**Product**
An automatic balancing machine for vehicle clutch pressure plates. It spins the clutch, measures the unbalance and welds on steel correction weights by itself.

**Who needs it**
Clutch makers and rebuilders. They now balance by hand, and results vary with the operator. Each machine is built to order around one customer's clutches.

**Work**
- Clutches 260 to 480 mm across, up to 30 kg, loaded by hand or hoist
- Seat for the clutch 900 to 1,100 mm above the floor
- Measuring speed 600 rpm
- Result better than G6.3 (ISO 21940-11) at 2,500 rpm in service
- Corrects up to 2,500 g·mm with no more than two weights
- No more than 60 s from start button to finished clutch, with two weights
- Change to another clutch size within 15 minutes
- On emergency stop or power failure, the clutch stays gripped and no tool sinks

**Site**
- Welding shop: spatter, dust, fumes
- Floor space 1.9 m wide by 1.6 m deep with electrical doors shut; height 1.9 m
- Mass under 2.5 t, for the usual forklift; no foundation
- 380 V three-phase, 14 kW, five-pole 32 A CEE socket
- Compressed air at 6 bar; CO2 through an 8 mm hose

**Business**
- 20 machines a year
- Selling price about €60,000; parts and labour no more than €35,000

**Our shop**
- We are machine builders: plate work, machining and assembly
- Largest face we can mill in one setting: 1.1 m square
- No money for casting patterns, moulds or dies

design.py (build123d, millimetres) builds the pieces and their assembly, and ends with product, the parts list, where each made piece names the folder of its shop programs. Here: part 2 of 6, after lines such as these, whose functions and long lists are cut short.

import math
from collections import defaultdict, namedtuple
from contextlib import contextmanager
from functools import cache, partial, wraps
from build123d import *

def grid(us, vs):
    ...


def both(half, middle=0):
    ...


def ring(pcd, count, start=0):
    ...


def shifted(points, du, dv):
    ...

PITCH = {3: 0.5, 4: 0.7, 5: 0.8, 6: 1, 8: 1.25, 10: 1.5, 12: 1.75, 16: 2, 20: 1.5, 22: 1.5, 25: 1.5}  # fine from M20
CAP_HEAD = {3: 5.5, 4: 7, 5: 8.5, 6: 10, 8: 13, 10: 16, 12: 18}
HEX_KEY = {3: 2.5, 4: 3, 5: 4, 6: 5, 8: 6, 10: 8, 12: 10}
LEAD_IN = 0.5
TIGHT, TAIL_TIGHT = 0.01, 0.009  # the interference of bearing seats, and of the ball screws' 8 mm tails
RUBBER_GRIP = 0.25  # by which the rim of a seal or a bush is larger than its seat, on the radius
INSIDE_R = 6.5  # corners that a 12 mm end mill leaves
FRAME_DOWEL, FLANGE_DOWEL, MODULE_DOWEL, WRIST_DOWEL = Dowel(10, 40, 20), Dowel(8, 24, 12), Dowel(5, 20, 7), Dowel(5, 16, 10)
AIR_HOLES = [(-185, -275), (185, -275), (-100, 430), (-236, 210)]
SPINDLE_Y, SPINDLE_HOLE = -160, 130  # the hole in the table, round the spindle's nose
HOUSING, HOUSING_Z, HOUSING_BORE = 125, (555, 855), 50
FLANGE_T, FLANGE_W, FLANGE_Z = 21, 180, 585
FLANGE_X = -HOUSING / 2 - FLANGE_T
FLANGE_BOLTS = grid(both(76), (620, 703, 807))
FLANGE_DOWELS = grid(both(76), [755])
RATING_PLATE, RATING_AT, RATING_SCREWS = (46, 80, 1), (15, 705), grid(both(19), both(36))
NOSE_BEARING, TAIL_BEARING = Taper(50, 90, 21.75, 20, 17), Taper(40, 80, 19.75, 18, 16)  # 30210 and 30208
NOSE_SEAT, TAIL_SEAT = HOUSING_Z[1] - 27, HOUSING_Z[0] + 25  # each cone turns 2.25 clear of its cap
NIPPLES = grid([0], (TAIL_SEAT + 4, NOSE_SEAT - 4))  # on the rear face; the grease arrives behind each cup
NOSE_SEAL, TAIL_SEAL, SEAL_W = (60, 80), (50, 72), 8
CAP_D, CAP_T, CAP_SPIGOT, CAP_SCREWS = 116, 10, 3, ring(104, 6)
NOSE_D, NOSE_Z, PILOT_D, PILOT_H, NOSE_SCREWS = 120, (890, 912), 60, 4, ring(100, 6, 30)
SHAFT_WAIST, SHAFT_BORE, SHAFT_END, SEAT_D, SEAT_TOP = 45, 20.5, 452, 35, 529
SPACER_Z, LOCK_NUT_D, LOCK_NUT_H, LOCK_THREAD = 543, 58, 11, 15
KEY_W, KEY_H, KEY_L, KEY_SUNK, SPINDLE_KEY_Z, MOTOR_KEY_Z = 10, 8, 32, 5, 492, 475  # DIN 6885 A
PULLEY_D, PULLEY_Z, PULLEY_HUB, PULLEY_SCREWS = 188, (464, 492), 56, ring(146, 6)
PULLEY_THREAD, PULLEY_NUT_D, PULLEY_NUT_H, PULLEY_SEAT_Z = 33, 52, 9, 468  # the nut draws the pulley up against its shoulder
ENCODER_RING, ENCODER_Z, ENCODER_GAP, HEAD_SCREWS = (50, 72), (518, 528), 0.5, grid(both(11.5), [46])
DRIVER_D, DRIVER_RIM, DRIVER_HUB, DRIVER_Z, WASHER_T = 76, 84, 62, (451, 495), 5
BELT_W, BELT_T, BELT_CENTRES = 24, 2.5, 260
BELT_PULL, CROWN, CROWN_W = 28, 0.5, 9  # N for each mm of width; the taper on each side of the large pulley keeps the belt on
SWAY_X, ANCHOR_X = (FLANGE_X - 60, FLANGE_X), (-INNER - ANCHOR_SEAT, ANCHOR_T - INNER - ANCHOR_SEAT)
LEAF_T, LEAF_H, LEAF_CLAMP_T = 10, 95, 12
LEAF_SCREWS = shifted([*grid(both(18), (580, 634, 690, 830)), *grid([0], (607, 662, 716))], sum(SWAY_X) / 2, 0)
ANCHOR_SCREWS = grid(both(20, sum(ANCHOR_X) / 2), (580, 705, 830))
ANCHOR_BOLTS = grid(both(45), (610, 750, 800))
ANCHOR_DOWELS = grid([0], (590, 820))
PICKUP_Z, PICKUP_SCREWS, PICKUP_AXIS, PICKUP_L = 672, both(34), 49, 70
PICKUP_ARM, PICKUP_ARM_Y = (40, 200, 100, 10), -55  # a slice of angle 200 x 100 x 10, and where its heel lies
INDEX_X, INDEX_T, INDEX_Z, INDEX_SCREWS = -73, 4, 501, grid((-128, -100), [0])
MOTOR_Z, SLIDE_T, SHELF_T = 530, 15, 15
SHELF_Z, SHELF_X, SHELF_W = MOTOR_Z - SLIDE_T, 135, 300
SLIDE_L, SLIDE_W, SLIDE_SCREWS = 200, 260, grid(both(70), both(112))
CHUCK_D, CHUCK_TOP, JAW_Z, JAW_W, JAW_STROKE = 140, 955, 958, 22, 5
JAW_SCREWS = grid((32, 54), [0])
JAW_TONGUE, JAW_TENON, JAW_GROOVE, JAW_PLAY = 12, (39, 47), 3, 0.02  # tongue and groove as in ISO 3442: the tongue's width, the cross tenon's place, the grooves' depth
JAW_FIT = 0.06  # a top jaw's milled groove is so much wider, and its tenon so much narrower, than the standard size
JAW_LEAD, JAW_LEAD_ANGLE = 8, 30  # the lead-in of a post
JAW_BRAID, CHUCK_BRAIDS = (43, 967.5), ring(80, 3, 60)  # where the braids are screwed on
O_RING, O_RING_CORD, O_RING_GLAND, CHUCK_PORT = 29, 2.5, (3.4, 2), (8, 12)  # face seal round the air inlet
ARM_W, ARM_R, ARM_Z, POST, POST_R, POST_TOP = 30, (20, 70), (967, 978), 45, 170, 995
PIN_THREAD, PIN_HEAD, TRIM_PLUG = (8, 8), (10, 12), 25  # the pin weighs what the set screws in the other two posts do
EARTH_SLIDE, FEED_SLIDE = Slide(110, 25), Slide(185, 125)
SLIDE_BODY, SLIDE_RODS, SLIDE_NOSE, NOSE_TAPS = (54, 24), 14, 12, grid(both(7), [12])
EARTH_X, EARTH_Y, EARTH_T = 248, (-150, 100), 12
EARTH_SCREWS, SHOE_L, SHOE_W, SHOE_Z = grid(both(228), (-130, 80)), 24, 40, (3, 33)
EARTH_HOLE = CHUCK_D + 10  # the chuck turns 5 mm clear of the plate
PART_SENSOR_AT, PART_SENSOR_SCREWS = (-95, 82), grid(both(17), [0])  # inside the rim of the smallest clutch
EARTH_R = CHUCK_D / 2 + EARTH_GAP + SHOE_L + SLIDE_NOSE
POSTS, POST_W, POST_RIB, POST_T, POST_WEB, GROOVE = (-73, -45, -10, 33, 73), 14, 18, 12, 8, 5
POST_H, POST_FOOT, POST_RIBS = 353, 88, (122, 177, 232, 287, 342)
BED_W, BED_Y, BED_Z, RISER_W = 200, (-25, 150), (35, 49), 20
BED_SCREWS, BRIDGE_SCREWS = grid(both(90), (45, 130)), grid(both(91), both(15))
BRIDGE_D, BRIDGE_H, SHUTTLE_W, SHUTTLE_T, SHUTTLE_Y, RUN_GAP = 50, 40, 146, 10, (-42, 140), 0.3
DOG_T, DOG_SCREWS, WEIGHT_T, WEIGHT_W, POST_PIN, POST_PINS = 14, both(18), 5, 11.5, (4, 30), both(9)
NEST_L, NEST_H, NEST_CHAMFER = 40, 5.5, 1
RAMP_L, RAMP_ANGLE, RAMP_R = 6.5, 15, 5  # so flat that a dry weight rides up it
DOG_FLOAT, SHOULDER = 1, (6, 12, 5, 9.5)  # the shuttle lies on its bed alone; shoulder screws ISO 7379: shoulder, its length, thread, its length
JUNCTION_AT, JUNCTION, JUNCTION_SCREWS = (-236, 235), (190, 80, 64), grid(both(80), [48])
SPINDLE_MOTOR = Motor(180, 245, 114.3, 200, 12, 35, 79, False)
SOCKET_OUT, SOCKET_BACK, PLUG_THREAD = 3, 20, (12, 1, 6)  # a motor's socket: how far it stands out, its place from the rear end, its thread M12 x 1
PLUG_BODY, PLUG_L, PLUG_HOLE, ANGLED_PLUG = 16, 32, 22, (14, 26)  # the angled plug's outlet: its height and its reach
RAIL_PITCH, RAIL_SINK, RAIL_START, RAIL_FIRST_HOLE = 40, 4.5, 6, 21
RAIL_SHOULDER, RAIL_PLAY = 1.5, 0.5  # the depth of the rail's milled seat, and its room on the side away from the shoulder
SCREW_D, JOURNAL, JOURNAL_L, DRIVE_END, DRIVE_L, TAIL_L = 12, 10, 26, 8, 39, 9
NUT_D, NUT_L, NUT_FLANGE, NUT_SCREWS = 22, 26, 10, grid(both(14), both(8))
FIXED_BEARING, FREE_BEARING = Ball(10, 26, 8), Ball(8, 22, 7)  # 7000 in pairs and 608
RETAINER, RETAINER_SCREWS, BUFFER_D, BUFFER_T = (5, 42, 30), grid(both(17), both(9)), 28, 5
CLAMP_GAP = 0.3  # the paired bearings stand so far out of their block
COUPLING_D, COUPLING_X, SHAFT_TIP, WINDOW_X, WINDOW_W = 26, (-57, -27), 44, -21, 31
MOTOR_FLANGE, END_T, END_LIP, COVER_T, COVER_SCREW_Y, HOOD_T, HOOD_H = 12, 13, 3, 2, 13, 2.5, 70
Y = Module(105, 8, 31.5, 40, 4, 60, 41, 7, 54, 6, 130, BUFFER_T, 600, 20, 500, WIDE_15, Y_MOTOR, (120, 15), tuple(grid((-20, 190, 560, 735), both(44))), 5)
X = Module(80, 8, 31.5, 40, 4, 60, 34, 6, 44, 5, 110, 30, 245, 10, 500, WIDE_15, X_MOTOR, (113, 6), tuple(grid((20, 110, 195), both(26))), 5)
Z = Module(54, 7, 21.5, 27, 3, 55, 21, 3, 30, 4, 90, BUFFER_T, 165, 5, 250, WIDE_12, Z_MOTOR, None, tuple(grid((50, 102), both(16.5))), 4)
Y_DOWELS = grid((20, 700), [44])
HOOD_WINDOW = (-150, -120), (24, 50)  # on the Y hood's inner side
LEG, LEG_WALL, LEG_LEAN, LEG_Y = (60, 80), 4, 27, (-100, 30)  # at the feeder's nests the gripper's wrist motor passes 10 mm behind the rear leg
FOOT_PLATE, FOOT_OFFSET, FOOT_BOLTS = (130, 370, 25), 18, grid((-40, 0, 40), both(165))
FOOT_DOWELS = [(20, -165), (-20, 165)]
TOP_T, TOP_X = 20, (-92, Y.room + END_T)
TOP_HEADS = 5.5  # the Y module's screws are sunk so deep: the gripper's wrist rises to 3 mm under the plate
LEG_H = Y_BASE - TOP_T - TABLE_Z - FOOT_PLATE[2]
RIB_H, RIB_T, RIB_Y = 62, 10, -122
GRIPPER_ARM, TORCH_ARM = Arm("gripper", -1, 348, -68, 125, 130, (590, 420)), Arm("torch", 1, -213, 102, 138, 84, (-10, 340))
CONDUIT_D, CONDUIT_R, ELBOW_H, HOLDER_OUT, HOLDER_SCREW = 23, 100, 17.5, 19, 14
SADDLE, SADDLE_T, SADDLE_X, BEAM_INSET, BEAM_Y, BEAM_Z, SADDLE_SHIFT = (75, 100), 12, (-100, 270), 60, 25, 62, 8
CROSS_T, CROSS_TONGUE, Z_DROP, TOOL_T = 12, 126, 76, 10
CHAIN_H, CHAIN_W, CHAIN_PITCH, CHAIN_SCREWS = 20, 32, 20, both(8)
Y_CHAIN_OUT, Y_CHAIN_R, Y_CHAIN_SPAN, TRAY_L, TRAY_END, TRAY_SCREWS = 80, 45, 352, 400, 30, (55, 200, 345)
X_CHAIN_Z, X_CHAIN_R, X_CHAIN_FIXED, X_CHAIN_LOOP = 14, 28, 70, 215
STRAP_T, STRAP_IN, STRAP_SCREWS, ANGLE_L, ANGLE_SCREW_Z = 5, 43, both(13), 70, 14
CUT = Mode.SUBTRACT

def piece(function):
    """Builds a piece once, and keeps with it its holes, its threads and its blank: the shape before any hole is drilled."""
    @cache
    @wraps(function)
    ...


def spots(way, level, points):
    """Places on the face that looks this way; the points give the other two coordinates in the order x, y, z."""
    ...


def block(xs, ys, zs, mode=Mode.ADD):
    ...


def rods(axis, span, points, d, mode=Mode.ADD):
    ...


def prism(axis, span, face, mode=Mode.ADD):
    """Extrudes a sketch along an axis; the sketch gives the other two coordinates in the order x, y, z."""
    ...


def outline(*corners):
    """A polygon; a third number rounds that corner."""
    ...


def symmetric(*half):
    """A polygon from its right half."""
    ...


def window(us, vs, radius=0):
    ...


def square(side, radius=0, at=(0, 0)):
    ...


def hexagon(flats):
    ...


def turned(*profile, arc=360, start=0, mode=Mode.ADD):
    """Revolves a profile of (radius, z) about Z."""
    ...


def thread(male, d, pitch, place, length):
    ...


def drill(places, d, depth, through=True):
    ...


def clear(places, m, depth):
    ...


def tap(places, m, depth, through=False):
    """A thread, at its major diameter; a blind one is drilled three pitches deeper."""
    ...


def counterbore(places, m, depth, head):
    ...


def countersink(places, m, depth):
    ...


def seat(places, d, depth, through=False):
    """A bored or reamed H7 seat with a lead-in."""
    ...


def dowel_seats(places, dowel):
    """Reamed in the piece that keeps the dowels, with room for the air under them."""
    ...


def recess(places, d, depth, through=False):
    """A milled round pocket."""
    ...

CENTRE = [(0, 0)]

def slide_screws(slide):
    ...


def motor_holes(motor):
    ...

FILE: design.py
def plug_stem(length):
    """The keyed insert in its threaded sleeve; the socket's face lies on z = 0."""
    m, pitch, depth = PLUG_THREAD
    turned((0, -depth), (m / 2 - LEAD_IN, -depth), (m / 2, LEAD_IN - depth), (m / 2, 0), (PLUG_BODY / 2, 0), (PLUG_BODY / 2, length, 1), (0, length))
    rods("Z", (-depth, -1), CENTRE, m - 3, CUT)
    block(both(0.7), (m / 2 - 2.5, m / 2 - 1), (-depth, -1))  # key
    thread(True, m, pitch, Pos(0, 0, 0), depth)


@piece
def make_motor_plug():
    with BuildPart() as plug:
        plug_stem(PLUG_L - 5)
        rods("Z", (PLUG_L - 5, PLUG_L), CENTRE, 10)
    return plug.part


@piece
def make_angled_plug():
    """Its cable leaves along +x."""
    height, reach = ANGLED_PLUG
    with BuildPart() as plug:
        plug_stem(height + PLUG_BODY / 2)
        rods("X", (0, reach), [(0, height)], 12)
    return plug.part


def key_seat(z):
    """The seat of a parallel key in a shaft of SEAT_D, on its +x side."""
    prism("X", (SEAT_D / 2 - KEY_SUNK, SEAT_D / 2), window(both(KEY_W / 2), both(KEY_L / 2, z), KEY_W / 2 - 0.01), CUT)


@piece
def make_parallel_key():
    with BuildPart() as key:
        prism("X", (SEAT_D / 2 - KEY_SUNK, SEAT_D / 2 - KEY_SUNK + KEY_H), window(both(KEY_W / 2), both(KEY_L / 2), KEY_W / 2 - 0.01))
    return key.part


@piece
def make_ball_inner(size):
    pitch, ball = (size.bore + size.outside) / 2, (size.outside - size.bore) * 0.28
    with BuildPart() as inner:
        turned((size.bore / 2, 0), (pitch / 2 - ball * 0.35, 0), (pitch / 2 - ball * 0.35, size.width), (size.bore / 2, size.width))
        with Locations(*[(x, y, size.width / 2) for x, y in ring(pitch, 7)]):
            Sphere(ball / 2)
    return inner.part


@piece
def make_ball_outer(size):
    pitch, ball = (size.bore + size.outside) / 2, (size.outside - size.bore) * 0.28
    r = size.outside / 2
    with BuildPart() as outer:
        turned((pitch / 2 + ball * 0.35, 0), (r - 0.3, 0), (r, 0.3), (r, size.width - 0.3), (r - 0.3, size.width), (pitch / 2 + ball * 0.35, size.width))
        with Locations((0, 0, size.width / 2)):
            Torus(pitch / 2, ball / 2 + 0.03, mode=CUT)
    return outer.part


TAPER = math.tan(math.radians(15))


@piece
def make_taper_cup(size):
    """Its back lies on z = 0."""
    race = size.outside / 2 - 8
    with BuildPart() as cup:
        turned((race, 0), (size.outside / 2, 0, 1.5), (size.outside / 2, size.outer), (race + size.outer * TAPER, size.outer))
    return cup.part


@piece
def make_taper_cone(size):
    """Inner ring and rollers; its back lies on z = width."""
    race, low, rollers = size.outside / 2 - 8.05, size.width - size.inner, (3, size.outer - 0.5)
    with BuildPart() as cone:
        turned((size.bore / 2, low), (race - 6, low), (race - 6, rollers[0]), *[(race + z * TAPER, z) for z in rollers],
               (race - 3, rollers[1] + 1), (race - 3, size.width), (size.bore / 2, size.width))
    return cone.part


@piece
def make_shaft_seal(size):
    shaft, outside = size[0] / 2, size[1] / 2 + RUBBER_GRIP / 2
    with BuildPart() as seal:
        turned((shaft + 1.5, 0), (outside, 0), (outside, SEAL_W), (outside - 2, SEAL_W), (outside - 2, 2),
               (shaft + 3, 2), (shaft + 3, SEAL_W - 1), (shaft + 1, SEAL_W - 1), (shaft - RUBBER_GRIP, SEAL_W - 2.5))
    return seal.part


@piece
def make_lock_nut(m, pitch, outside, height):
    """A slotted shaft nut; its face lies on z = 0."""
    with BuildPart() as nut:
        turned((m / 2, 0), (outside * 0.43, 0), (outside / 2, height / 4), (outside / 2, height), (m / 2, height))
        with Locations((0, 0, height / 2)), PolarLocations(outside / 2, 4):
            Box(outside / 10, outside / 8, height, mode=CUT)
        thread(False, m, pitch, Pos(0, 0, height), height)
    return nut.part


# ---------------------------------------------------------------- spindle

@piece
def make_anchor_block():
    with BuildPart() as anchor:
        block(ANCHOR_X, both(FLANGE_W / 2), HOUSING_Z)
        tap(spots("-X", ANCHOR_X[0], ANCHOR_BOLTS), 12, 24)
        dowel_seats(spots("-X", ANCHOR_X[0], ANCHOR_DOWELS), FRAME_DOWEL)
        tap(spots("+X", ANCHOR_X[1], grid([0], [PICKUP_Z + z for z in PICKUP_SCREWS])), 6, 12)
        for way, y in zip(("-Y", "+Y"), both(FLANGE_W / 2)):
            tap(spots(way, y, ANCHOR_SCREWS), 10, 22)
    return anchor.part


@piece
def make_sway_block():
    with BuildPart() as sway:
        block(SWAY_X, both(FLANGE_W / 2), HOUSING_Z)
        tap(spots("+X", FLANGE_X, FLANGE_BOLTS), 12, 17)
        dowel_seats(spots("+X", FLANGE_X, FLANGE_DOWELS), FLANGE_DOWEL)
        tap(spots("-X", SWAY_X[0], grid(PICKUP_SCREWS, [PICKUP_Z])), 6, 12)
        tap(spots("-Z", HOUSING_Z[0], INDEX_SCREWS), 5, 10)
        for way, y in zip(("-Y", "+Y"), both(FLANGE_W / 2)):
            tap(spots(way, y, LEAF_SCREWS), 8, 14)
    return sway.part


@piece
def make_flexure_plate():
    """Two leaves in one plate: stiff against weight and belt pull, soft across them."""
    ys = both(LEAF_T / 2)
    with BuildPart() as plate:
        block((ANCHOR_X[0] + 2, FLANGE_X), ys, HOUSING_Z)
        prism("Y", ys, window((ANCHOR_X[1], SWAY_X[0]), (HOUSING_Z[0] + LEAF_H, HOUSING_Z[1] - LEAF_H), 12), CUT)
        clear(spots("-Y", ys[0], LEAF_SCREWS), 8, LEAF_T)
        clear(spots("-Y", ys[0], ANCHOR_SCREWS), 10, LEAF_T)
    return plate.part


@piece
def make_leaf_clamp():
    with BuildPart() as clamp:
        block(both(30), (-LEAF_CLAMP_T, 0), HOUSING_Z)
        counterbore(spots("-Y", -LEAF_CLAMP_T, shifted(LEAF_SCREWS, -sum(SWAY_X) / 2, 0)), 8, LEAF_CLAMP_T, 6)
    return clamp.part


@piece
def make_vibration_pickup():
    """It stands on the anchor block; its spring-loaded plunger lies along y, the way in which the spindle sways."""
    with BuildPart() as pickup:
        block((0, 6), both(22), both(42))
        prism("X", (6, PICKUP_AXIS - 20), square(30, 4))
        prism("Y", both(PICKUP_L / 2), square(46, 4, (PICKUP_AXIS, 0)))
        rods("Y", (PICKUP_ARM_Y + PICKUP_ARM[3], -PICKUP_L / 2), [(PICKUP_AXIS, 0)], 4)
        clear(spots("+X", 6, grid([0], PICKUP_SCREWS)), 6, 6)
    return pickup.part


@piece
def make_pickup_arm():
    """It brings the sway block's motion to the pickup's plunger; its heel lies on the x axis."""
    width, reach, foot, thickness = PICKUP_ARM
    with BuildPart() as arm:
        block(both(width / 2), (0, reach), (0, thickness))
        block(both(width / 2), (0, thickness), (0, foot))
        clear(spots("+Y", thickness, grid([0], [y - PICKUP_ARM_Y for y in PICKUP_SCREWS])), 6, thickness)
    return arm.part


@piece
def make_index_bracket():
    zs = (HOUSING_Z[0] - INDEX_T, HOUSING_Z[0])
    with BuildPart() as bracket:
        prism("Z", zs, window((SWAY_X[0] + 4, INDEX_X + 10), both(13), 5))
        clear(spots("-Z", zs[0], INDEX_SCREWS), 5, INDEX_T)
        clear(spots("-Z", zs[0], [(INDEX_X, 0)]), 8, INDEX_T)
    return bracket.part


@piece
def make_index_switch():
    with BuildPart() as switch:
        turned((0, 0), (3.5, 0), (4, 0.5), (4, 64), (3, 64), (3, 66), (0, 66))
        thread(True, 8, PITCH[8], Pos(0, 0, 64), 62)
    return switch.part


@piece
def make_spindle_housing():
    low, high = HOUSING_Z
    with BuildPart() as housing:
        block(both(HOUSING / 2), both(HOUSING / 2), HOUSING_Z)
        block((FLANGE_X, -HOUSING / 2), both(FLANGE_W / 2), (FLANGE_Z, high))
        for way, z, bearing, depth in (("+Z", high, NOSE_BEARING, high - NOSE_SEAT), ("-Z", low, TAIL_BEARING, TAIL_SEAT - low)):
            drill(spots(way, z, CENTRE), HOUSING_BORE, (high - low) / 2 + 1, through=False)
            recess(spots(way, z, CENTRE), bearing.outside - 10, depth + 6)  # it leaves 3 mm of the cup's back bare for a drift
            seat(spots(way, z, CENTRE), bearing.outside - 2 * TIGHT, depth)
            tap(spots(way, z, CAP_SCREWS), 6, 12)
        clear(spots("-X", FLANGE_X, FLANGE_BOLTS), 12, FLANGE_T)
        seat(spots("-X", FLANGE_X, FLANGE_DOWELS), FLANGE_DOWEL.d, FLANGE_T, through=True)
        drill(spots("+Y", HOUSING / 2, NIPPLES), 3, 30, through=False)
        tap(spots("+Y", HOUSING / 2, NIPPLES), 6, 8)
        tap(spots("-Y", -HOUSING / 2, shifted(RATING_SCREWS, *RATING_AT)), 3, 7)
    return housing.part


@piece
def make_rating_plate():
    width, height, thickness = RATING_PLATE
    with BuildPart() as plate:
        prism("Z", (0, thickness), window(both(width / 2), both(height / 2), 2))
        clear(spots("+Z", thickness, RATING_SCREWS), 3, thickness)
    return plate.part


@piece
def make_grease_nipple():
    with BuildPart() as nipple:  # DIN 71412 A
        turned((0, -5.5), (2.4, -5.5), (3, -4.9), (3, 3), (2.45, 4.4), (2.45, 5.8), (3.25, 6.8), (3.25, 7.9), (1.6, 10.5), (0, 10.5))
        prism("Z", (0, 3), hexagon(7))
        rods("Z", (-5.5, 3), CENTRE, 2.5, CUT)
        thread(True, 6, PITCH[6], Pos(0, 0, 0), 5.5)
    return nipple.part


def cap_profile(seal, bearing):
    """Its spigot centres the seal in the bearing's own seat."""
    lip, bore, r, spigot = seal[0] / 2 + 3, seal[1] / 2, CAP_D / 2, bearing.outside / 2 - 0.03
    return [(lip, -CAP_SPIGOT), (spigot - LEAD_IN, -CAP_SPIGOT), (spigot, LEAD_IN - CAP_SPIGOT), (spigot, 0), (r, 0), (r, CAP_T - 1), (r - 1, CAP_T),
            (bore + LEAD_IN, CAP_T), (bore, CAP_T - LEAD_IN), (bore, CAP_T - SEAL_W), (lip, CAP_T - SEAL_W)]


@piece
def make_nose_cap():
    with BuildPart() as cap:
        turned(*cap_profile(NOSE_SEAL, NOSE_BEARING))
        clear(spots("+Z", CAP_T, CAP_SCREWS), 6, CAP_T)
    return cap.part


@piece
def make_tail_cap():
    """It is fitted upside down, and carries the encoder's head."""
    with BuildPart() as cap:
        turned(*cap_profile(TAIL_SEAL, TAIL_BEARING))
        clear(spots("+Z", CAP_T, CAP_SCREWS), 6, CAP_T)
        tap(spots("+Z", CAP_T, [(x, -y) for x, y in HEAD_SCREWS]), 4, CAP_T, through=True)
    return cap.part


@piece
def make_encoder_ring():
    bore, outside = (d / 2 for d in ENCODER_RING)
    with BuildPart() as scale:
        turned((bore, ENCODER_Z[0]), (outside, ENCODER_Z[0], 0.5), (outside, ENCODER_Z[1], 0.5), (bore, ENCODER_Z[1]))
    return scale.part


@piece
def make_encoder_head():
    top, face = HOUSING_Z[0] - CAP_T, ENCODER_RING[1] / 2 + ENCODER_GAP
    with BuildPart() as head:
        prism("Z", (top - 4, top), window(both(16), (face + 1, face + 18), 2))
        block(both(7), (face, face + 16), (ENCODER_Z[0] - 1, top - 4))
        clear(spots("-Z", top - 4, HEAD_SCREWS), 4, 4)
    return head.part


NOSE_BACK, TAIL_BACK = NOSE_SEAT + NOSE_BEARING.width, TAIL_SEAT - TAIL_BEARING.width
SHAFT_STEPS = [(PULLEY_THREAD, SHAFT_END), (SEAT_D - 0.02, PULLEY_SEAT_Z), (TAIL_BEARING.bore, SEAT_TOP), (TAIL_BEARING.bore + 2 * TIGHT, TAIL_BACK - 2), (SHAFT_WAIST, TAIL_SEAT + 3),
               (NOSE_BEARING.bore + 2 * TIGHT, NOSE_SEAT - 3), (NOSE_SEAL[0], NOSE_BACK), (NOSE_D, NOSE_Z[0])]  # each diameter, and where it begins; the bearing seats are m5
JOURNALS = [(SHAFT_STEPS[k][0], SHAFT_STEPS[k][1], SHAFT_STEPS[k + 1][1]) for k in (1, 3, 5, 6)]  # for the pulley, the bearings and the seal


def shaft_profile(stock=0):
    """With stock, the journals and the chuck's pilot and face are left so much larger for grinding."""
    steps, before = [], 0
    for (d, z), end in zip(SHAFT_STEPS, [z for _, z in SHAFT_STEPS[1:]] + [NOSE_Z[1] + stock]):
        more = stock * ((d, z, end) in JOURNALS)
        steps += [(d / 2 - 1, z)] * (d / 2 - 1 > before) + [(d / 2 + more, z + 1 + more), (d / 2 + more, end)]
        before = d / 2
    pilot, top = PILOT_D / 2 - 0.01, NOSE_Z[1] + PILOT_H
    return [(SHAFT_BORE / 2, SHAFT_END), *steps, (pilot + stock, NOSE_Z[1] + stock), (pilot + stock, top - 1 - stock), (pilot - 1, top), (SHAFT_BORE / 2, top)]


@piece
def make_spindle_shaft():
    """Its bore leads air to the chuck."""
    with BuildPart() as shaft:
        turned(*shaft_profile())
        key_seat(SPINDLE_KEY_Z)
        drill(spots("+Z", NOSE_Z[1], CAP_SCREWS), CAP_HEAD[6] + 1, NOSE_Z[1] - NOSE_Z[0])  # the nose cap's screws go in through these
        tap(spots("+Z", NOSE_Z[1], NOSE_SCREWS), 8, NOSE_Z[1] - NOSE_Z[0], through=True)
        tap(spots("-Z", SHAFT_END, CENTRE), 22, 14, through=True)
    return shaft.part


def sleeve_profile(stock=0):
    """With stock, so much is left on the seal's track, the bore and both faces for grinding."""
    bore, r, top = TAIL_BEARING.bore / 2 + 0.025, TAIL_SEAL[0] / 2, TAIL_BACK - SPACER_Z
    return [(bore - stock, -stock), (r - 1 - stock, -stock), (r + stock, 1 + stock), (r + stock, top + stock), (bore + LEAD_IN + stock, top + stock), (bore - stock, top - LEAD_IN - stock)]


@piece
def make_seal_sleeve():
    with BuildPart() as sleeve:
        turned(*sleeve_profile())
    return sleeve.part


KEYWAY_TO = SEAT_D / 2 + KEY_H - KEY_SUNK + 0.3


def pulley_profile():
    (low, high), r, hub, bore = PULLEY_Z, PULLEY_D / 2, PULLEY_HUB / 2, SEAT_D / 2
    edge, scale = r - CROWN, ENCODER_RING[0] / 2 + TIGHT
    return [(bore, low), (edge - 1, low), (edge, low + 1), (r, low + CROWN_W), (r, high - CROWN_W), (edge, high - 1), (edge - 1, high), (hub, high),
            (hub, ENCODER_Z[0]), (scale, ENCODER_Z[0]), (scale, SEAT_TOP - 1), (scale - 1, SEAT_TOP), (bore + LEAD_IN, SEAT_TOP), (bore, SEAT_TOP - LEAD_IN)]


@piece
def make_spindle_pulley():
    with BuildPart() as pulley:
        turned(*pulley_profile())
        block((0, KEYWAY_TO), both(KEY_W / 2), (PULLEY_Z[0], SEAT_TOP), CUT)
        tap(spots("+Z", PULLEY_Z[1], PULLEY_SCREWS), 8, PULLEY_Z[1] - PULLEY_Z[0], through=True)  # for the index flag, its counterweight and the trim screws
    return pulley.part


def driver_profile():
    (low, high), r, rim, hub, bore = DRIVER_Z, DRIVER_D / 2, DRIVER_RIM / 2, DRIVER_HUB / 2, SEAT_D / 2 + 0.01
    return [(bore, low), (hub - 1, low), (hub, low + 1), (hub, PULLEY_Z[0] - 3), (rim, PULLEY_Z[0] - 3), (rim, PULLEY_Z[0]),
            (r, PULLEY_Z[0]), (r, high - 1), (r - 1, high), (bore + LEAD_IN, high), (bore, high - LEAD_IN)]


@piece
def make_motor_pulley():
    with BuildPart() as pulley:
        turned(*driver_profile())
        block((0, KEYWAY_TO), both(KEY_W / 2), DRIVER_Z, CUT)
        tap(spots("+Y", DRIVER_HUB / 2, [(0, DRIVER_Z[0] + 5)]), 6, (DRIVER_HUB - SEAT_D) / 2 + 1, through=True)
    return pulley.part


@piece
def make_end_washer():
    with BuildPart() as washer:
        rods("Z", (-WASHER_T, 0), CENTRE, 48)
        clear(spots("+Z", 0, CENTRE), 12, WASHER_T)
    return washer.part


@piece
def make_belt():
    with BuildPart() as belt:
        with BuildSketch(Plane.XY.offset(sum(PULLEY_Z) / 2 - BELT_W / 2)):
            for out, mode in ((BELT_T, Mode.ADD), (0, CUT)):
                big, small = PULLEY_D / 2 + out, DRIVER_D / 2 + out
                sin = (big - small) / BELT_CENTRES
                cos = math.sqrt(1 - sin * sin)
                with BuildLine():
                    ThreePointArc((big * sin, big * cos), (-big, 0), (big * sin, -big * cos))
                    ThreePointArc((BELT_CENTRES + small * sin, small * cos), (BELT_CENTRES + small, 0), (BELT_CENTRES + small * sin, -small * cos))
                    for side in (-1, 1):
                        Line((big * sin, side * big * cos), (BELT_CENTRES + small * sin, side * small * cos))
                make_face(mode=mode)
        extrude(amount=BELT_W)
    return belt.part


@piece
def make_motor_slide():
    zs = (SHELF_Z, MOTOR_Z)
    with BuildPart() as slide:
        prism("Z", zs, window(both(SLIDE_L / 2), both(SLIDE_W / 2), 8))
        rods("Z", zs, CENTRE, SPINDLE_MOTOR.pilot + 0.7, CUT)
        with BuildSketch(Plane.XY.offset(SHELF_Z)):
            with Locations(*SLIDE_SCREWS):
                SlotOverall(30, 11.5)
        extrude(amount=SLIDE_T, mode=CUT)
        tap(spots("+Z", MOTOR_Z, motor_holes(SPINDLE_MOTOR)), 12, SLIDE_T, through=True)
    return slide.part


@piece
def make_union_rotor():
    with BuildPart() as rotor:
        turned((3, 12), (11, 12), (11, 0), (7, 0), (7, -14), (9, -14), (9, -18), (3, -18))
        prism("Z", (-6, 0), hexagon(26))
        rods("Z", (-6, 0), CENTRE, 6, CUT)
        thread(True, 22, PITCH[22], Pos(0, 0, 12), 12)
    return rotor.part


@piece
def make_union_body():
    with BuildPart() as body:
        turned((7.05, -7), (13, -7), (13, -24), (5, -24), (5, -30), (2, -30), (2, -18.05), (9.05, -18.05), (9.05, -13.95), (7.05, -13.95))
    return body.part


def jaw_section(play):
    half = JAW_W / 2 + play
    return symmetric((half + 4, JAW_Z - 19 - play), (half + 4, JAW_Z - 13 + play), (half, JAW_Z - 13 + play), (half, JAW_Z))


@piece
def make_chuck_body():
    low, r, nose = NOSE_Z[1], CHUCK_D / 2, NOSE_Z[1] + PILOT_H
    floor, gland, (width, height) = nose + 0.1, O_RING / 2 + O_RING_CORD, O_RING_GLAND
    with BuildPart() as chuck:
        turned((PILOT_D / 2, low), (r - 1, low), (r, low + 1), (r, CHUCK_TOP - 1), (r - 1, CHUCK_TOP), (0, CHUCK_TOP), (0, floor), (PILOT_D / 2, floor))
        turned((gland - width, nose), (gland, nose), (gland, nose + height), (gland - width, nose + height), mode=CUT)
        rods("Z", (nose, nose + CHUCK_PORT[1]), CENTRE, CHUCK_PORT[0], CUT)
        for turn in (0, 120, 240):
            extrude(Rot(0, 0, turn) * (Plane.YZ.offset(ARM_R[0]) * jaw_section(0.05)), amount=r, dir=ring(2, 1, turn)[0], mode=CUT)
        counterbore(spots("+Z", CHUCK_TOP, NOSE_SCREWS), 8, CHUCK_TOP - low, 9)
        tap(spots("+Z", CHUCK_TOP, CHUCK_BRAIDS), 6, 10)
    return chuck.part


@piece
def make_o_ring():
    with BuildPart() as seal:
        Torus((O_RING + O_RING_CORD) / 2, O_RING_CORD / 2)
    return seal.part


@piece
def make_master_jaw():
    with BuildPart() as jaw:
        xs, top = (ARM_R[0], CHUCK_D / 2 - JAW_STROKE), JAW_Z + JAW_GROOVE - 0.5
        prism("X", xs, jaw_section(0))
        block(xs, both((JAW_TONGUE - JAW_PLAY) / 2), (JAW_Z, top))
        block(JAW_TENON, both(JAW_W), (JAW_Z - JAW_GROOVE, top), CUT)
        tap(spots("+Z", top, JAW_SCREWS), 8, 14)
    return jaw.part


@piece
def make_top_jaw():
    """The pressure plate lies on the three arms, and the posts close on its rim. Each size of clutch has its own set: this one grips 296 to 304 mm.
    The groove takes the master jaw's tongue, and the cross tenon takes the clamping force off the screws."""
    inner, outer = both(POST / 2, POST_R)
    with BuildPart() as jaw:
        prism("Z", ARM_Z, outline((ARM_R[0], -ARM_W / 2), (inner, -ARM_W / 2, INSIDE_R), (inner, -POST / 2), (outer, -POST / 2), (outer, POST / 2),
                                  (inner, POST / 2), (inner, ARM_W / 2, INSIDE_R), (ARM_R[0], ARM_W / 2)))
        block(ARM_R, both(ARM_W / 2), (JAW_Z, ARM_Z[0]))
        block((inner, outer), both(POST / 2), (ARM_Z[1], POST_TOP))
        block((JAW_TENON[0] + JAW_FIT / 2, JAW_TENON[1] - JAW_FIT / 2), both(ARM_W / 2), (JAW_Z - JAW_GROOVE + 1, JAW_Z))
        block(ARM_R, both((JAW_TONGUE + JAW_FIT) / 2), both(JAW_GROOVE, JAW_Z), CUT)
        counterbore(spots("+Z", ARM_Z[1], JAW_SCREWS), 8, ARM_Z[1] - JAW_Z, 9)
        tap(spots("+Z", POST_TOP, [(POST_R, 0)]), PIN_THREAD[0], POST_TOP - ARM_Z[0], through=True)
        tap(spots("+Y", ARM_W / 2, [JAW_BRAID]), 6, 9)
        prism("Y", both(POST / 2), outline((inner, POST_TOP - JAW_LEAD), (inner + JAW_LEAD * math.tan(math.radians(JAW_LEAD_ANGLE)), POST_TOP), (inner, POST_TOP)), CUT)
    return jaw.part


@piece
def make_locating_pin():
    """It enters a slot of the clutch's cover and clocks it; its shoulder lies on z = 0."""
    (m, length), head, height = PIN_THREAD, PIN_HEAD[0] / 2, PIN_HEAD[1]
    with BuildPart() as pin:
        turned((0, -length), (m / 2 - LEAD_IN, -length), (m / 2, LEAD_IN - length), (m / 2, 0), (head, 0), (head, height - 3), (head - 1.5, height), (0, height))
        prism("Z", (height - 4, height), hexagon(HEX_KEY[5]), CUT)
        thread(True, m, PITCH[m], Pos(0, 0, 0), length)
    return pin.part


# ---------------------------------------------------------------- return contacts and weight feeder

SLIDE_AXES = grid(both(SLIDE_RODS), [SLIDE_BODY[1] / 2])


def slide_ports(slide):
    return grid((14 - slide.length, -45), [SLIDE_BODY[1] / 2])


@piece
def make_slide_body(slide):
    """Its front face lies on x = 0, and the rods come out in +x."""
    width, height = SLIDE_BODY
    with BuildPart() as body:
        prism("X", (-slide.length, 0), window(both(width / 2 + 4), (0, height), 2))
        rods("X", (-slide.stroke - 50, -40), SLIDE_AXES, 16, CUT)
        rods("X", (-40, 0), SLIDE_AXES, 8.1, CUT)
        clear(spots("+Z", height, slide_screws(slide)), 5, height)
        for way, y in zip(("-Y", "+Y"), both(width / 2 + 4)):
            tap(spots(way, y, slide_ports(slide)), 5, 5)
    return body.part


@piece
def make_slide_rods(slide):
    width, height = SLIDE_BODY
    with BuildPart() as moving:
        block((2, SLIDE_NOSE), both(width / 2), (1, height - 1))
        rods("X", (-slide.stroke - 40, 2), SLIDE_AXES, 8)
        rods("X", (-slide.stroke - 50, -slide.stroke - 40), SLIDE_AXES, 15.9)
        tap(spots("+X", SLIDE_NOSE, NOSE_TAPS), 4, SLIDE_NOSE - 2, through=True)
    return moving.part


@piece
def make_throttle():
    with BuildPart() as throttle:
        turned((1, -4), (2.5, -4), (2.5, 0), (7, 0), (7, 14, 2), (4, 14), (4, 20), (1, 20))
        thread(True, 5, PITCH[5], Pos(0, 0, 0), 4)
    return throttle.part


@piece
def make_earth_plate():
    """It insulates the return contacts from the table, so that no welding current passes the bearings."""
    with BuildPart() as plate:
        prism("Z", (0, EARTH_T), window(both(EARTH_X), EARTH_Y, 10))
        recess(spots("+Z", EARTH_T, CENTRE), EARTH_HOLE, EARTH_T, through=True)
        countersink(spots("+Z", EARTH_T, EARTH_SCREWS), 8, EARTH_T)
        drill(spots("+Z", EARTH_T, shifted(AIR_HOLES[:2], 0, -SPINDLE_Y)), 16, EARTH_T)
        tap(spots("+Z", EARTH_T, [(side * (EARTH_R - x), 0) for side in (-1, 1) for x, _ in slide_screws(EARTH_SLIDE)]), 5, EARTH_T, through=True)
        tap(spots("+Z", EARTH_T, shifted(PART_SENSOR_SCREWS, *PART_SENSOR_AT)), 4, EARTH_T, through=True)
    return plate.part


@piece
def make_part_sensor():
    """It looks up between two jaws, and sees whether a clutch lies down on them."""
    with BuildPart() as sensor:
        prism("Z", (0, 3), window(both(22), both(8), 3))
        prism("Z", (3, 28), window(both(11), both(8), 2))
        rods("Z", (27, 28), grid(both(5), [0]), 7, CUT)  # lenses
        clear(spots("+Z", 3, PART_SENSOR_SCREWS), 4, 3)
    return sensor.part

@piece
def make_earth_shoe():
    """Its face is hollowed to the chuck's rim."""
    face = SLIDE_NOSE + SHOE_L
    with BuildPart() as shoe:
        prism("Z", SHOE_Z, outline((SLIDE_NOSE, -SHOE_W / 2, 3), (face + 2, -SHOE_W / 2), (face + 2, SHOE_W / 2), (SLIDE_NOSE, SHOE_W / 2, 3)))
        rods("Z", SHOE_Z, [(face + CHUCK_D / 2, 0)], CHUCK_D, CUT)
        counterbore(spots("+X", face + 2, NOSE_TAPS), 4, SHOE_L + 2, 9)
        tap(spots("+Z", SHOE_Z[1], [(face - SHOE_L / 2, 0)]), 6, 12)
    return shoe.part


@piece
def make_ring_terminal(size):
    """Its palm lies on z = 0, and the wire leaves along +x."""
    half, end, middle = size.width / 2, size.length - size.width / 2, size.tube / 2
    with BuildPart() as lug:
        with BuildSketch():
            Circle(half)
            with Locations((half / 2, 0)):
                Rectangle(half + 0.2, size.width)
        extrude(amount=size.thickness)
        with BuildSketch(Plane.YZ.offset(half)), Locations((0, size.thickness / 2)):  # the flat palm opens into the tube
            RectangleRounded(size.width, size.thickness, 0.2 * size.thickness)
        with BuildSketch(Plane.YZ.offset(end - size.barrel)), Locations((0, middle)):
            RectangleRounded(size.tube, size.tube, middle - 0.02)
        loft()
        rods("X", (end - size.barrel, end), [(0, middle)], size.tube)
        rods("X", (end - size.barrel, end), [(0, middle)], size.bore, CUT)
        rods("Z", (middle, size.tube), [(end - size.barrel + 1.3, 0)], 1.6, CUT)  # to see that the wire is home
        drill(spots("+Z", size.thickness, CENTRE), 6.4, size.thickness)
    return lug.part


LANES = [((a + b) / 2, b - a) for a, b in zip(POSTS, POSTS[1:])]  # the middle and the pitch of each stack of weights
SHUTTLE_TOP = BED_Z[1] + SHUTTLE_T
TUNNEL_TOP, BRIDGE_TOP = SHUTTLE_TOP + RUN_GAP, BED_Z[1] + BRIDGE_H
RAMP_DEPTH = RAMP_L * math.tan(math.radians(RAMP_ANGLE))
DOG_TOP, DOG_HOLES = BED_Z[1] - DOG_FLOAT, grid(DOG_SCREWS, [SHUTTLE_Y[0] + DOG_T / 2])
POST_SCREW_Z = BRIDGE_TOP - 15
POST_PIN_Z = [POST_SCREW_Z + dz for dz in POST_PINS]


@piece
def make_feeder_riser():
    with BuildPart() as riser:
        block(both(RISER_W / 2), BED_Y, (0, BED_Z[0]))
        clear(spots("+Z", BED_Z[0], [(0, y) for x, y in BED_SCREWS if x > 0]), 8, BED_Z[0])
    return riser.part


@piece
def make_feeder_bed():
    thickness = BED_Z[1] - BED_Z[0]
    with BuildPart() as bed:
        block(both(BED_W / 2), BED_Y, BED_Z)
        clear(spots("+Z", BED_Z[1], BED_SCREWS), 8, thickness)
        tap(spots("+Z", BED_Z[1], BRIDGE_SCREWS), 6, thickness, through=True)
    return bed.part


@piece
def make_feeder_bridge():
    with BuildPart() as bridge:
        block(both(BED_W / 2), both(BRIDGE_D / 2), (BED_Z[1], BRIDGE_TOP))
        block(both(SHUTTLE_W / 2 + RUN_GAP), both(BRIDGE_D / 2), (BED_Z[1], TUNNEL_TOP), CUT)
        prism("Z", (TUNNEL_TOP, BRIDGE_TOP), window((POSTS[0] - 15, POSTS[-1] + 15), both(POST_T / 2 + 0.1), 5.5), CUT)
        clear(spots("+Z", BRIDGE_TOP, BRIDGE_SCREWS), 6, BRIDGE_H)
        clear(spots("-Y", -BRIDGE_D / 2, grid(POSTS, [POST_SCREW_Z])), 4, (BRIDGE_D - POST_T) / 2)
        seat(spots("-Y", -BRIDGE_D / 2, grid(POSTS, POST_PIN_Z)), POST_PIN[0], (BRIDGE_D - POST_T) / 2, through=True)
    return bridge.part


@piece
def make_magazine_post():
    """The tabs of the weights run in its two grooves; two grooved pins keep it upright."""
    slim, rib = POST_W / 2, POST_RIB / 2
    ribs = [p for z in POST_RIBS for p in ((slim, z - 6), (rib, z - 2), (rib, z + 2), (slim, z + 6))]
    with BuildPart() as post:
        prism("Y", both(POST_T / 2), symmetric((rib, 0), (rib, POST_FOOT - 4), (slim, POST_FOOT), *ribs, (slim, POST_H - 2), (slim - 2, POST_H)))
        for side in (-1, 1):
            block((side * POST_WEB / 2, side * rib), both(GROOVE / 2), (0, POST_H), CUT)
        tap(spots("-Y", -POST_T / 2, [(0, POST_SCREW_Z - TUNNEL_TOP)]), 4, POST_T, through=True)
        seat(spots("-Y", -POST_T / 2, grid([0], [z - TUNNEL_TOP for z in POST_PIN_Z])), POST_PIN[0], POST_T, through=True)
    return post.part


@piece
def make_grooved_pin():
    """Its lead lies on z = 0; three rolled ridges wedge it in its holes."""
    d, length = POST_PIN
    with BuildPart() as pin:
        turned((0, 0), (d / 2 - 0.4, 0), (d / 2, 1.2), (d / 2, length, 0.3), (0, length))
        with Locations((0, 0, length / 2)), PolarLocations(d / 2 - 0.1, 3):
            Box(0.4, 0.5, length - 4)
    return pin.part


def weight_outline(pitch, play=0, width=WEIGHT_W, corner=0.3):
    body, tab, neck = (pitch - POST_RIB) / 2 - 0.3 + play, (pitch - POST_WEB) / 2 - 0.4 + play, GROOVE / 2 - 0.3 + play
    return symmetric((body, -width / 2, corner), (body, -neck), (tab, -neck, corner), (tab, neck, corner), (body, neck), (body, width / 2, corner))


@piece
def make_weight(lane):
    with BuildPart() as weight:
        prism("Z", (0, WEIGHT_T), weight_outline(LANES[lane][1], corner=1.2))
    return weight.part


@piece
def make_feeder_shuttle():
    """Each nest takes one weight from its stack, and leaves room for the fingers; the next weight's tabs ride up the ramp that crosses the nests."""
    with BuildPart() as shuttle:
        prism("Z", (BED_Z[1], SHUTTLE_TOP), window(both(SHUTTLE_W / 2), SHUTTLE_Y, 4))
        for x, pitch in LANES:
            prism("Z", (SHUTTLE_TOP - NEST_H, SHUTTLE_TOP), Pos(x, 0) * weight_outline(pitch, 0.4, NEST_L, 2.2), CUT)
        chamfer(shuttle.edges().group_by(Axis.Z)[-1], NEST_CHAMFER)
        drill(spots("+Z", SHUTTLE_TOP, DOG_HOLES), SHOULDER[0] + 0.2, SHUTTLE_T)
        prism("X", both(SHUTTLE_W / 2), outline((-RAMP_L, SHUTTLE_TOP), (0, SHUTTLE_TOP - RAMP_DEPTH, RAMP_R), (RAMP_L, SHUTTLE_TOP)), CUT)
    return shuttle.part


@piece
def make_shuttle_dog():
    y = SHUTTLE_Y[0]
    with BuildPart() as dog:
        block(both(SLIDE_BODY[0] / 2), (y, y + DOG_T), (2, DOG_TOP))
        clear(spots("-Y", y, NOSE_TAPS), 4, DOG_T)
        tap(spots("+Z", DOG_TOP, DOG_HOLES), SHOULDER[2], 12)
    return dog.part


@piece
def make_shoulder_screw():
    """Its shoulder seats on z = 0."""
    d, length, m, reach = SHOULDER
    r, top = d / 2 - 0.01, length + 4.5
    with BuildPart() as screw:
        turned((0, -reach), (m / 2 - LEAD_IN, -reach), (m / 2, LEAD_IN - reach), (m / 2, 0), (r, 0), (r, length), (5, length), (5, top, 0.5), (0, top))
        prism("Z", (top - 2.5, top), hexagon(3), CUT)
        thread(True, m, PITCH[m], Pos(0, 0, 0), reach)
    return screw.part


@piece
def make_junction_box():
    length, depth, height = JUNCTION
    with BuildPart() as box:
        prism("Z", (0, height - 12), window(both(length / 2), both(depth / 2), 6))
        prism("Z", (height - 12, height), window(both(length / 2 + 1), both(depth / 2 + 1), 7))
        block(both(length / 2 - 6), (depth / 2, depth / 2 + 16), (0, 4))
        clear(spots("+Z", 4, JUNCTION_SCREWS), 5, 4)
    return box.part


# ---------------------------------------------------------------- linear modules

def body_section(m):
    """The section of the extrusion: floor, ribs and walls. Bodies and covers are catalogue profiles for linear modules, cut and machined here."""
    half, inside, rib_top = m.width / 2, m.width / 2 - m.wall, m.floor + 12
    gutter = [(inside, m.floor, 1), (m.rib, m.floor, 1), (m.rib, rib_top, 1)] if inside > m.rib else [(inside, rib_top, 0.8)]
    slot = [(half, 24), (half - 1.2, 25), (half - 1.2, 29), (half, 30)]  # a groove of the extrusion
    return symmetric((half, 0, 1), *slot, (half, m.wall_top, 1), (inside, m.wall_top, 1), *gutter, (m.channel, rib_top, 1), (m.channel, m.floor + RAIL_SHOULDER))


def cover_section(m):
    flat, under, rim = m.cover - m.shoulder, m.height - COVER_T, m.height - min(m.shoulder, 5)
    return symmetric((flat, m.height, 2), (m.cover, rim), (m.cover, rim - 1.5), (m.cover - 1.5, rim - 1.5), (flat - 0.8, under, 1))


def seat_corners(m):
    """One milled seat for the motor block and the rail, open at both ends; the rail lies against its -y side."""
    first, last, half = m.start - 2 * INSIDE_R, m.room + 2 * INSIDE_R, m.guide.rail / 2
    return [(first, -m.channel), (INSIDE_R, -m.channel, INSIDE_R), (INSIDE_R, -half), (last, -half),
            (last, half + RAIL_PLAY), (INSIDE_R, half + RAIL_PLAY), (INSIDE_R, m.channel, INSIDE_R), (first, m.channel)]


def module_body(m):
    with BuildPart() as body:
        prism("X", (m.start, m.room), body_section(m))
        tap(spots("-Z", 0, m.mounts), m.mount_screw, m.floor + RAIL_SHOULDER, through=True)
        prism("Z", (m.floor, m.floor + RAIL_SHOULDER), outline(*seat_corners(m)), CUT)
        tap(spots("+Z", m.floor, m.rail_holes), 4, m.floor, through=True)
        countersink(spots("-Z", 0, m.block_holes), 4, m.floor)
        tap(spots("+X", m.room, m.end_holes), 3, 10)
        if m is Y:
            seat(spots("-Z", 0, Y_DOWELS), MODULE_DOWEL.d, m.floor, through=True)
        if m is X:
            for way, y in zip(("-Y", "+Y"), both(m.width / 2)):  # the chain's fixed end, on whichever side lies on top
                tap(spots(way, y, shifted(grid(CHAIN_SCREWS, [0]), X_CHAIN_FIXED, X_CHAIN_Z)), 4, m.rib - m.channel, through=True)
    return body.part


def module_cover(m):
    with BuildPart() as cover:
        prism("X", (m.start, m.room + END_T - END_LIP), cover_section(m))
        clear(spots("+Z", m.height, m.cover_holes), 3, COVER_T)
    return cover.part


def hood_section(m, inset):
    half, top, corner = m.width / 2 - inset, HOOD_H - inset, m.hood[1] - 0.6 * inset
    return symmetric((half, 0.5 + inset, 1), (half, top - corner), (half - corner, top))


def hood_screws(m):
    return [p for way, y in zip(("-Y", "+Y"), both(m.width / 2)) for p in spots(way, y, [(m.start - MOTOR_FLANGE / 2, m.axis)])]


def motor_block(m):
    """It carries the paired bearings, the coupling and the motor."""
    half, pad, under = m.channel - 0.1, COVER_SCREW_Y + 4, m.height - COVER_T
    flange = hood_section(m, HOOD_T + 0.3) if m.hood else window(both(m.width / 2), (0, m.height), 2)
    with BuildPart() as housing:
        block((m.start, -CLAMP_GAP), both(half), (m.floor, m.deck - 1))
        block((WINDOW_X, -CLAMP_GAP), both(pad), (m.deck - 1, under))
        prism("X", (m.motor_x, m.start), flange)
        prism("Z", (m.axis - COUPLING_D / 2 - 2, under), window((m.start + 1, WINDOW_X), both(WINDOW_W / 2 if m.hood else 14), 5.5), CUT)
        seat(spots("+X", -CLAMP_GAP, [(0, m.axis)]), FIXED_BEARING.outside, 2 * FIXED_BEARING.width - CLAMP_GAP)
        drill(spots("+X", -CLAMP_GAP, [(0, m.axis)]), 22, 3 - WINDOW_X, through=False)
        drill(spots("-X", m.motor_x, [(0, m.axis)]), COUPLING_D + 1, MOTOR_FLANGE + 7, through=False)
        seat(spots("-X", m.motor_x, [(0, m.axis)]), m.motor.pilot, 4)
        tap(spots("-X", m.motor_x, shifted(motor_holes(m.motor), 0, m.axis)), 4, 7.5)
        tap(spots("+X", -CLAMP_GAP, shifted(RETAINER_SCREWS, 0, m.axis)), 3, 6)
        tap(spots("-Z", m.floor, m.block_holes), 4, 8)
        tap(spots("+Z", under, m.cover_holes[:2]), 3, 5)
        if m.hood:
            tap([p * Pos(0, 0, -HOOD_T - 0.3) for p in hood_screws(m)], 3, 7)
    return housing.part


def end_plate(m):
    half, flat, under = m.width / 2, m.cover - m.shoulder, m.height - COVER_T
    with BuildPart() as plate:
        prism("X", (m.room + END_T - END_LIP, m.room + END_T), symmetric((half, 0, 1), (half, m.height - half + flat), (flat, m.height)))
        prism("X", (m.room, m.room + END_T - END_LIP), symmetric((half, 0, 1), (half, under - half + flat - 2), (flat - 2, under)))
        seat(spots("-X", m.room, [(0, m.axis)]), FREE_BEARING.outside, TAIL_L + 1)
        clear(spots("+X", m.room + END_T, m.end_holes), 3, END_T)
        tap(spots("+Z", under, m.cover_holes[2:]), 3, 5)
    return plate.part


def carriage_screws(m):
    return [(x + dx, y) for dx in m.guide.blocks for x, y in m.guide_holes]


def carriage(m):
    """Its two ears rise on either side of the cover."""
    half, low, core = m.carriage / 2, m.floor + m.guide.height, m.guide.width / 2
    with BuildPart() as slider:
        prism("X", both(half), symmetric((core, low), (core, m.wall_top + 2), (m.ear, m.wall_top + 2), (m.ear, m.top), (m.cover + 1, m.top), (m.cover + 1, m.deck - 1)))
        drill(spots("-X", -half, [(0, m.axis)]), SCREW_D + 2, m.carriage)
        seat(spots("-X", -half, [(0, m.axis)]), NUT_D, NUT_L + 1)
        tap(spots("-X", -half, shifted(NUT_SCREWS, 0, m.axis)), 4, 8)
        counterbore(spots("+Z", m.deck - 1, carriage_screws(m)), m.guide.screw, m.deck - 1 - low, m.deck - 1 - m.runner_head)
        tap(spots("+Z", m.top, m.ear_holes), m.ear_screw, 2 * m.ear_screw)
    return slider.part


def motor_hood(m):
    end = m.start - m.hood[0]
    with BuildPart() as hood:
        prism("X", (end, m.start), hood_section(m, 0))
        prism("X", (end + HOOD_T, m.start), hood_section(m, HOOD_T), CUT)
        drill(spots("-Y", -m.width / 2, [(m.plug_x, m.axis)]) if m is Y else spots("-Z", 0.5, [(m.plug_x, 0)]), PLUG_HOLE, HOOD_T)
        if m is Y:
            prism("Y", (m.width / 2 - HOOD_T, m.width / 2), window(*HOOD_WINDOW, 2), CUT)
        clear(hood_screws(m), 3, HOOD_T)
    return hood.part


@piece
def make_y_body():
    return module_body(Y)


@piece
def make_x_body():
    return module_body(X)


@piece
def make_z_body():
    return module_body(Z)


@piece
def make_y_cover():
    return module_cover(Y)


@piece
def make_x_cover():
    return module_cover(X)


@piece
def make_z_cover():
    return module_cover(Z)


@piece
def make_y_motor_block():
    return motor_block(Y)


@piece
def make_x_motor_block():
    return motor_block(X)


@piece
def make_z_motor_block():
    return motor_block(Z)


@piece
def make_y_end_plate():
    return end_plate(Y)


@piece
def make_x_end_plate():
    return end_plate(X)


@piece
def make_z_end_plate():
    return end_plate(Z)


@piece
def make_y_carriage():
    return carriage(Y)


@piece
def make_x_carriage():
    return carriage(X)


@piece
def make_z_carriage():
    return carriage(Z)


@piece
def make_y_hood():
    return motor_hood(Y)


@piece
def make_x_hood():
    return motor_hood(X)


@piece
def make_bearing_retainer():
    thickness, width, height = RETAINER
    with BuildPart() as retainer:
        prism("X", (0, thickness), window(both(width / 2), both(height / 2), 3))
        drill(spots("-X", 0, CENTRE), SCREW_D + 2, thickness)
        recess(spots("-X", 0, CENTRE), 22, 1)  # so that it bears on the outer ring only
        clear(spots("-X", 0, RETAINER_SCREWS), 3, thickness)
    return retainer.part


@piece
def make_buffer_ring(length):
    with BuildPart() as buffer:
        turned((SCREW_D / 2 + 1, 0), (BUFFER_D / 2, 0), (BUFFER_D / 2, length, 1), (SCREW_D / 2 + 1, length))
    return buffer.part


def rail_section(guide, play):
    half, h = guide.rail / 2 + play, guide.rail_h
    return symmetric((half, 0), (half, h - 4.2), (half - 1, h - 3.2), (half - 1, h - 2.4), (half, h - 1.4), (half, h + play))


@piece
def make_rail(m):
    with BuildPart() as rail:
        prism("X", (RAIL_START, m.room - 2), rail_section(m.guide, 0))
        counterbore(spots("+Z", m.guide.rail_h, m.rail_holes), 4, m.guide.rail_h, RAIL_SINK)
    return rail.part


@piece
def make_guide_block(m):
    guide = m.guide
    with BuildPart() as runner:
        block(both(guide.length / 2 - 7), both(guide.width / 2), (3.4, guide.height))
        block(both(guide.length / 2), both(guide.width / 2 - 0.5), (3.4, guide.height - 1.2))  # end caps and wipers
        prism("X", both(guide.length / 2), rail_section(guide, 0.05), CUT)
        tap(spots("+Z", guide.height, m.guide_holes), guide.screw, guide.thread, through=True)
    return runner.part


@piece
def make_ball_screw(m):
    """Its shoulder for the paired bearings lies on z = 0."""
    r, end, fixed, free = SCREW_D / 2, m.room + TAIL_L, (JOURNAL + TIGHT) / 2, (FREE_BEARING.bore + TAIL_TIGHT) / 2
    with BuildPart() as screw:
        turned((0, -DRIVE_L), (DRIVE_END / 2 - LEAD_IN, -DRIVE_L), (DRIVE_END / 2, LEAD_IN - DRIVE_L),
               (DRIVE_END / 2, -JOURNAL_L), (JOURNAL / 2 - LEAD_IN, -JOURNAL_L), (JOURNAL / 2, LEAD_IN - JOURNAL_L),
               (JOURNAL / 2, -14), (fixed, -13.5), (fixed, 0), (r, 0), (r, m.room), (free, m.room), (free, end - LEAD_IN), (free - LEAD_IN, end), (0, end))
        thread(True, JOURNAL, 1, Pos(0, 0, -14), JOURNAL_L - 14)
    return screw.part


@piece
def make_ball_nut():
    """Its flange seats on x = 0."""
    with BuildPart() as nut:
        prism("X", (-NUT_FLANGE, 0), window(both(20), both(14), 5))
        rods("X", (0, NUT_L), CENTRE, NUT_D - 0.02)
        rods("X", (-NUT_FLANGE, NUT_L), CENTRE, SCREW_D + 0.4, CUT)
        counterbore(spots("-X", -NUT_FLANGE, NUT_SCREWS), 4, NUT_FLANGE, 4.5)
    return nut.part


@piece
def make_coupling(motor_shaft):
    low, high = COUPLING_X
    middle = (low + high) / 2
    with BuildPart() as coupling:
        turned((motor_shaft / 2, low), (COUPLING_D / 2, low, 0.5), (COUPLING_D / 2, high, 0.5), (DRIVE_END / 2, high),
               (DRIVE_END / 2, middle), *([(motor_shaft / 2, middle)] if motor_shaft > DRIVE_END else []))
        for z in (middle - 3, middle, middle + 3):  # bellows
            turned((10, z - 0.6), (COUPLING_D, z - 0.6), (COUPLING_D, z + 0.6), (10, z + 0.6), mode=CUT)
        for zs in ((low, low + 9), (high - 9, high)):  # the slits of its clamping hubs
            block((0, COUPLING_D), both(0.5), zs, CUT)
    return coupling.part


# ---------------------------------------------------------------- pedestals and brackets

LEG_SPAN = LEG[0] / math.cos(math.radians(LEG_LEAN))


@piece
def make_pedestal_foot():
    width, length, thickness = FOOT_PLATE
    with BuildPart() as foot:
        prism("Z", (0, thickness), window(both(width / 2), both(length / 2), 8))
        clear(spots("+Z", thickness, FOOT_BOLTS), 12, thickness)
        seat(spots("+Z", thickness, FOOT_DOWELS), FRAME_DOWEL.d, thickness, through=True)
        drill(spots("+Z", thickness, [(0, sum(LEG_Y) / 2)]), 10, thickness)  # to hang the pedestal by for painting
    return foot.part


@piece
def make_pedestal_leg():
    """Box section along z, mitred at both ends."""
    length, slope = LEG_H / math.cos(math.radians(LEG_LEAN)), math.tan(math.radians(LEG_LEAN))
    with BuildPart() as leg:
        prism("Z", both(length), window(both(LEG[0] / 2), both(LEG[1] / 2), 2 * LEG_WALL))
        prism("Z", both(length), window(both(LEG[0] / 2 - LEG_WALL), both(LEG[1] / 2 - LEG_WALL), LEG_WALL), CUT)
        prism("Y", both(LEG[1]), outline(*[(x, z + x * slope) for x, z in ((-LEG[0], -length / 2), (LEG[0], -length / 2),
                                                                           (LEG[0], length / 2), (-LEG[0], length / 2))]), Mode.INTERSECT)
        drill(spots("+Y", LEG[1] / 2, [(0, 30 - length / 2)]), 6, LEG_WALL)  # vent
    return leg.part


@piece
def make_pedestal_rib():
    with BuildPart() as rib:
        prism("Y", (0, RIB_T), outline((0, 0), (RIB_H * math.tan(math.radians(LEG_LEAN)), 0), (RIB_H * math.tan(math.radians(LEG_LEAN)), RIB_H)))
    return rib.part


def y_chain_end(arm):
    """Where the Y chain's fixed end lies, along the Y module: behind the middle of the stroke."""
    return Y.near + Y.stroke / 2 + arm.side * 60


def tray_start(arm):
    """Where the Y chain's tray begins, along the Y module."""
    return y_chain_end(arm) - (TRAY_L - TRAY_END if arm.side < 0 else TRAY_END)


@piece
def make_pedestal_top():
    half = Y.width / 2
    with BuildPart() as top:
        block(TOP_X, both(half), (-TOP_T, 0))
        counterbore(spots("-Z", -TOP_T, Y.mounts), Y.mount_screw, TOP_T, TOP_HEADS)
        seat(spots("-Z", -TOP_T, Y_DOWELS), MODULE_DOWEL.d, TOP_T, through=True)
        tap(spots("-Y", -half, [(tray_start(arm) + x, -5) for arm in (GRIPPER_ARM, TORCH_ARM) for x in TRAY_SCREWS]), 4, 10)
        tap(spots("-Y", -half, [(x + HOLDER_SCREW, -TOP_T / 2) for arm in (GRIPPER_ARM, TORCH_ARM) for x in arm.holders]), 4, 10)
    return top.part


Y_CHAIN_TOP = Y.top + SADDLE_T + CHAIN_H / 2  # the middle of the moving run
TRAY_TOP = Y_CHAIN_TOP - 2 * Y_CHAIN_R - CHAIN_H / 2


@piece
def make_conduit_holder():
    """Its foot lies on y = 0, and the conduit runs along x."""
    with BuildPart() as holder:
        rods("X", both(7), [(-HOLDER_OUT, 0)], CONDUIT_D + 6)
        block(both(7), (-HOLDER_OUT, 0), both(8))
        block((0, 20), (-3, 0), both(8))
        rods("X", both(7), [(-HOLDER_OUT, 0)], CONDUIT_D + 0.6, CUT)
        clear(spots("-Y", -3, [(HOLDER_SCREW, 0)]), 4, 3)
    return holder.part


@piece
def make_chain_tray():
    """An angle beside the pedestal's top plate; its heel lies on the x axis."""
    with BuildPart() as angle:
        block((0, TRAY_L), (-50, 0), (0, 3))
        block((0, TRAY_L), (-3, 0), (0, 20))
        clear(spots("-Y", -3, grid(TRAY_SCREWS, [-5 - TRAY_TOP + 3])), 4, 3)
        clear(spots("+Z", 3, [(x + dx, Y.width / 2 - Y_CHAIN_OUT) for x in (TRAY_END, TRAY_L - TRAY_END) for dx in CHAIN_SCREWS]), 4, 3)
    return angle.part


def saddle(side):
    """An angle on the Y carriage, with the X beam inside its corner."""
    inward, back = -side, BEAM_Y + SADDLE_T
    xs = sorted(inward * x for x in SADDLE_X)
    with BuildPart() as angle:
        block(xs, (back - SADDLE[0], back), (0, SADDLE_T))
        block(xs, (BEAM_Y, back), (0, SADDLE[1]))
        clear(spots("+Z", SADDLE_T, saddle_screws()), Y.ear_screw, SADDLE_T)
        clear(spots("+Y", back, beam_screws(side)), X.mount_screw, SADDLE_T)
        drill(spots("+Y", back, [(inward * (BEAM_INSET + X.plug_x), BEAM_Z)]), PLUG_HOLE, SADDLE_T)
        tap(spots("+Y", back, shifted(grid(CHAIN_SCREWS, [0]), side * Y_CHAIN_OUT, SADDLE_T + ANGLE_SCREW_Z)), 4, SADDLE_T, through=True)
    return angle.part


def saddle_screws():
    return [(y, x - SADDLE_SHIFT) for x, y in Y.ear_holes]


def beam_screws(side):
    return [(-side * (BEAM_INSET + x), BEAM_Z + y) for x, y in X.mounts]


@piece
def make_left_saddle():
    return saddle(-1)


@piece
def make_right_saddle():
    return saddle(1)


CROSS_SCREWS = [(y, Z_DROP - x) for x, y in Z.mounts]
X_CHAIN_TOP = X.width / 2 + CHAIN_H / 2 + 2 * X_CHAIN_R  # the middle of the moving run


@piece
def make_cross_plate():
    """Between the X carriage and the Z module; its back lies on y = 0."""
    with BuildPart() as plate:
        prism("Y", (-CROSS_T, 0), symmetric((X.carriage / 2, -X.ear - 2, 3), (X.carriage / 2, X.ear + 2, 3), (20, X.ear + 2, INSIDE_R), (20, CROSS_TONGUE, 3)))
        clear(spots("-Y", -CROSS_T, X.ear_holes), X.ear_screw, CROSS_T)
        countersink(spots("+Y", 0, CROSS_SCREWS), Z.mount_screw, CROSS_T)
        tap(spots("-Y", -CROSS_T, grid(both(STRAP_IN), STRAP_SCREWS)), 4, CROSS_T, through=True)
        tap(spots("+Y", 0, grid(CHAIN_SCREWS, [X_CHAIN_TOP - CHAIN_H / 2 + ANGLE_SCREW_Z])), 4, CROSS_T, through=True)
    return plate.part


ANGLE_REACH = X.top - X_CHAIN_Z
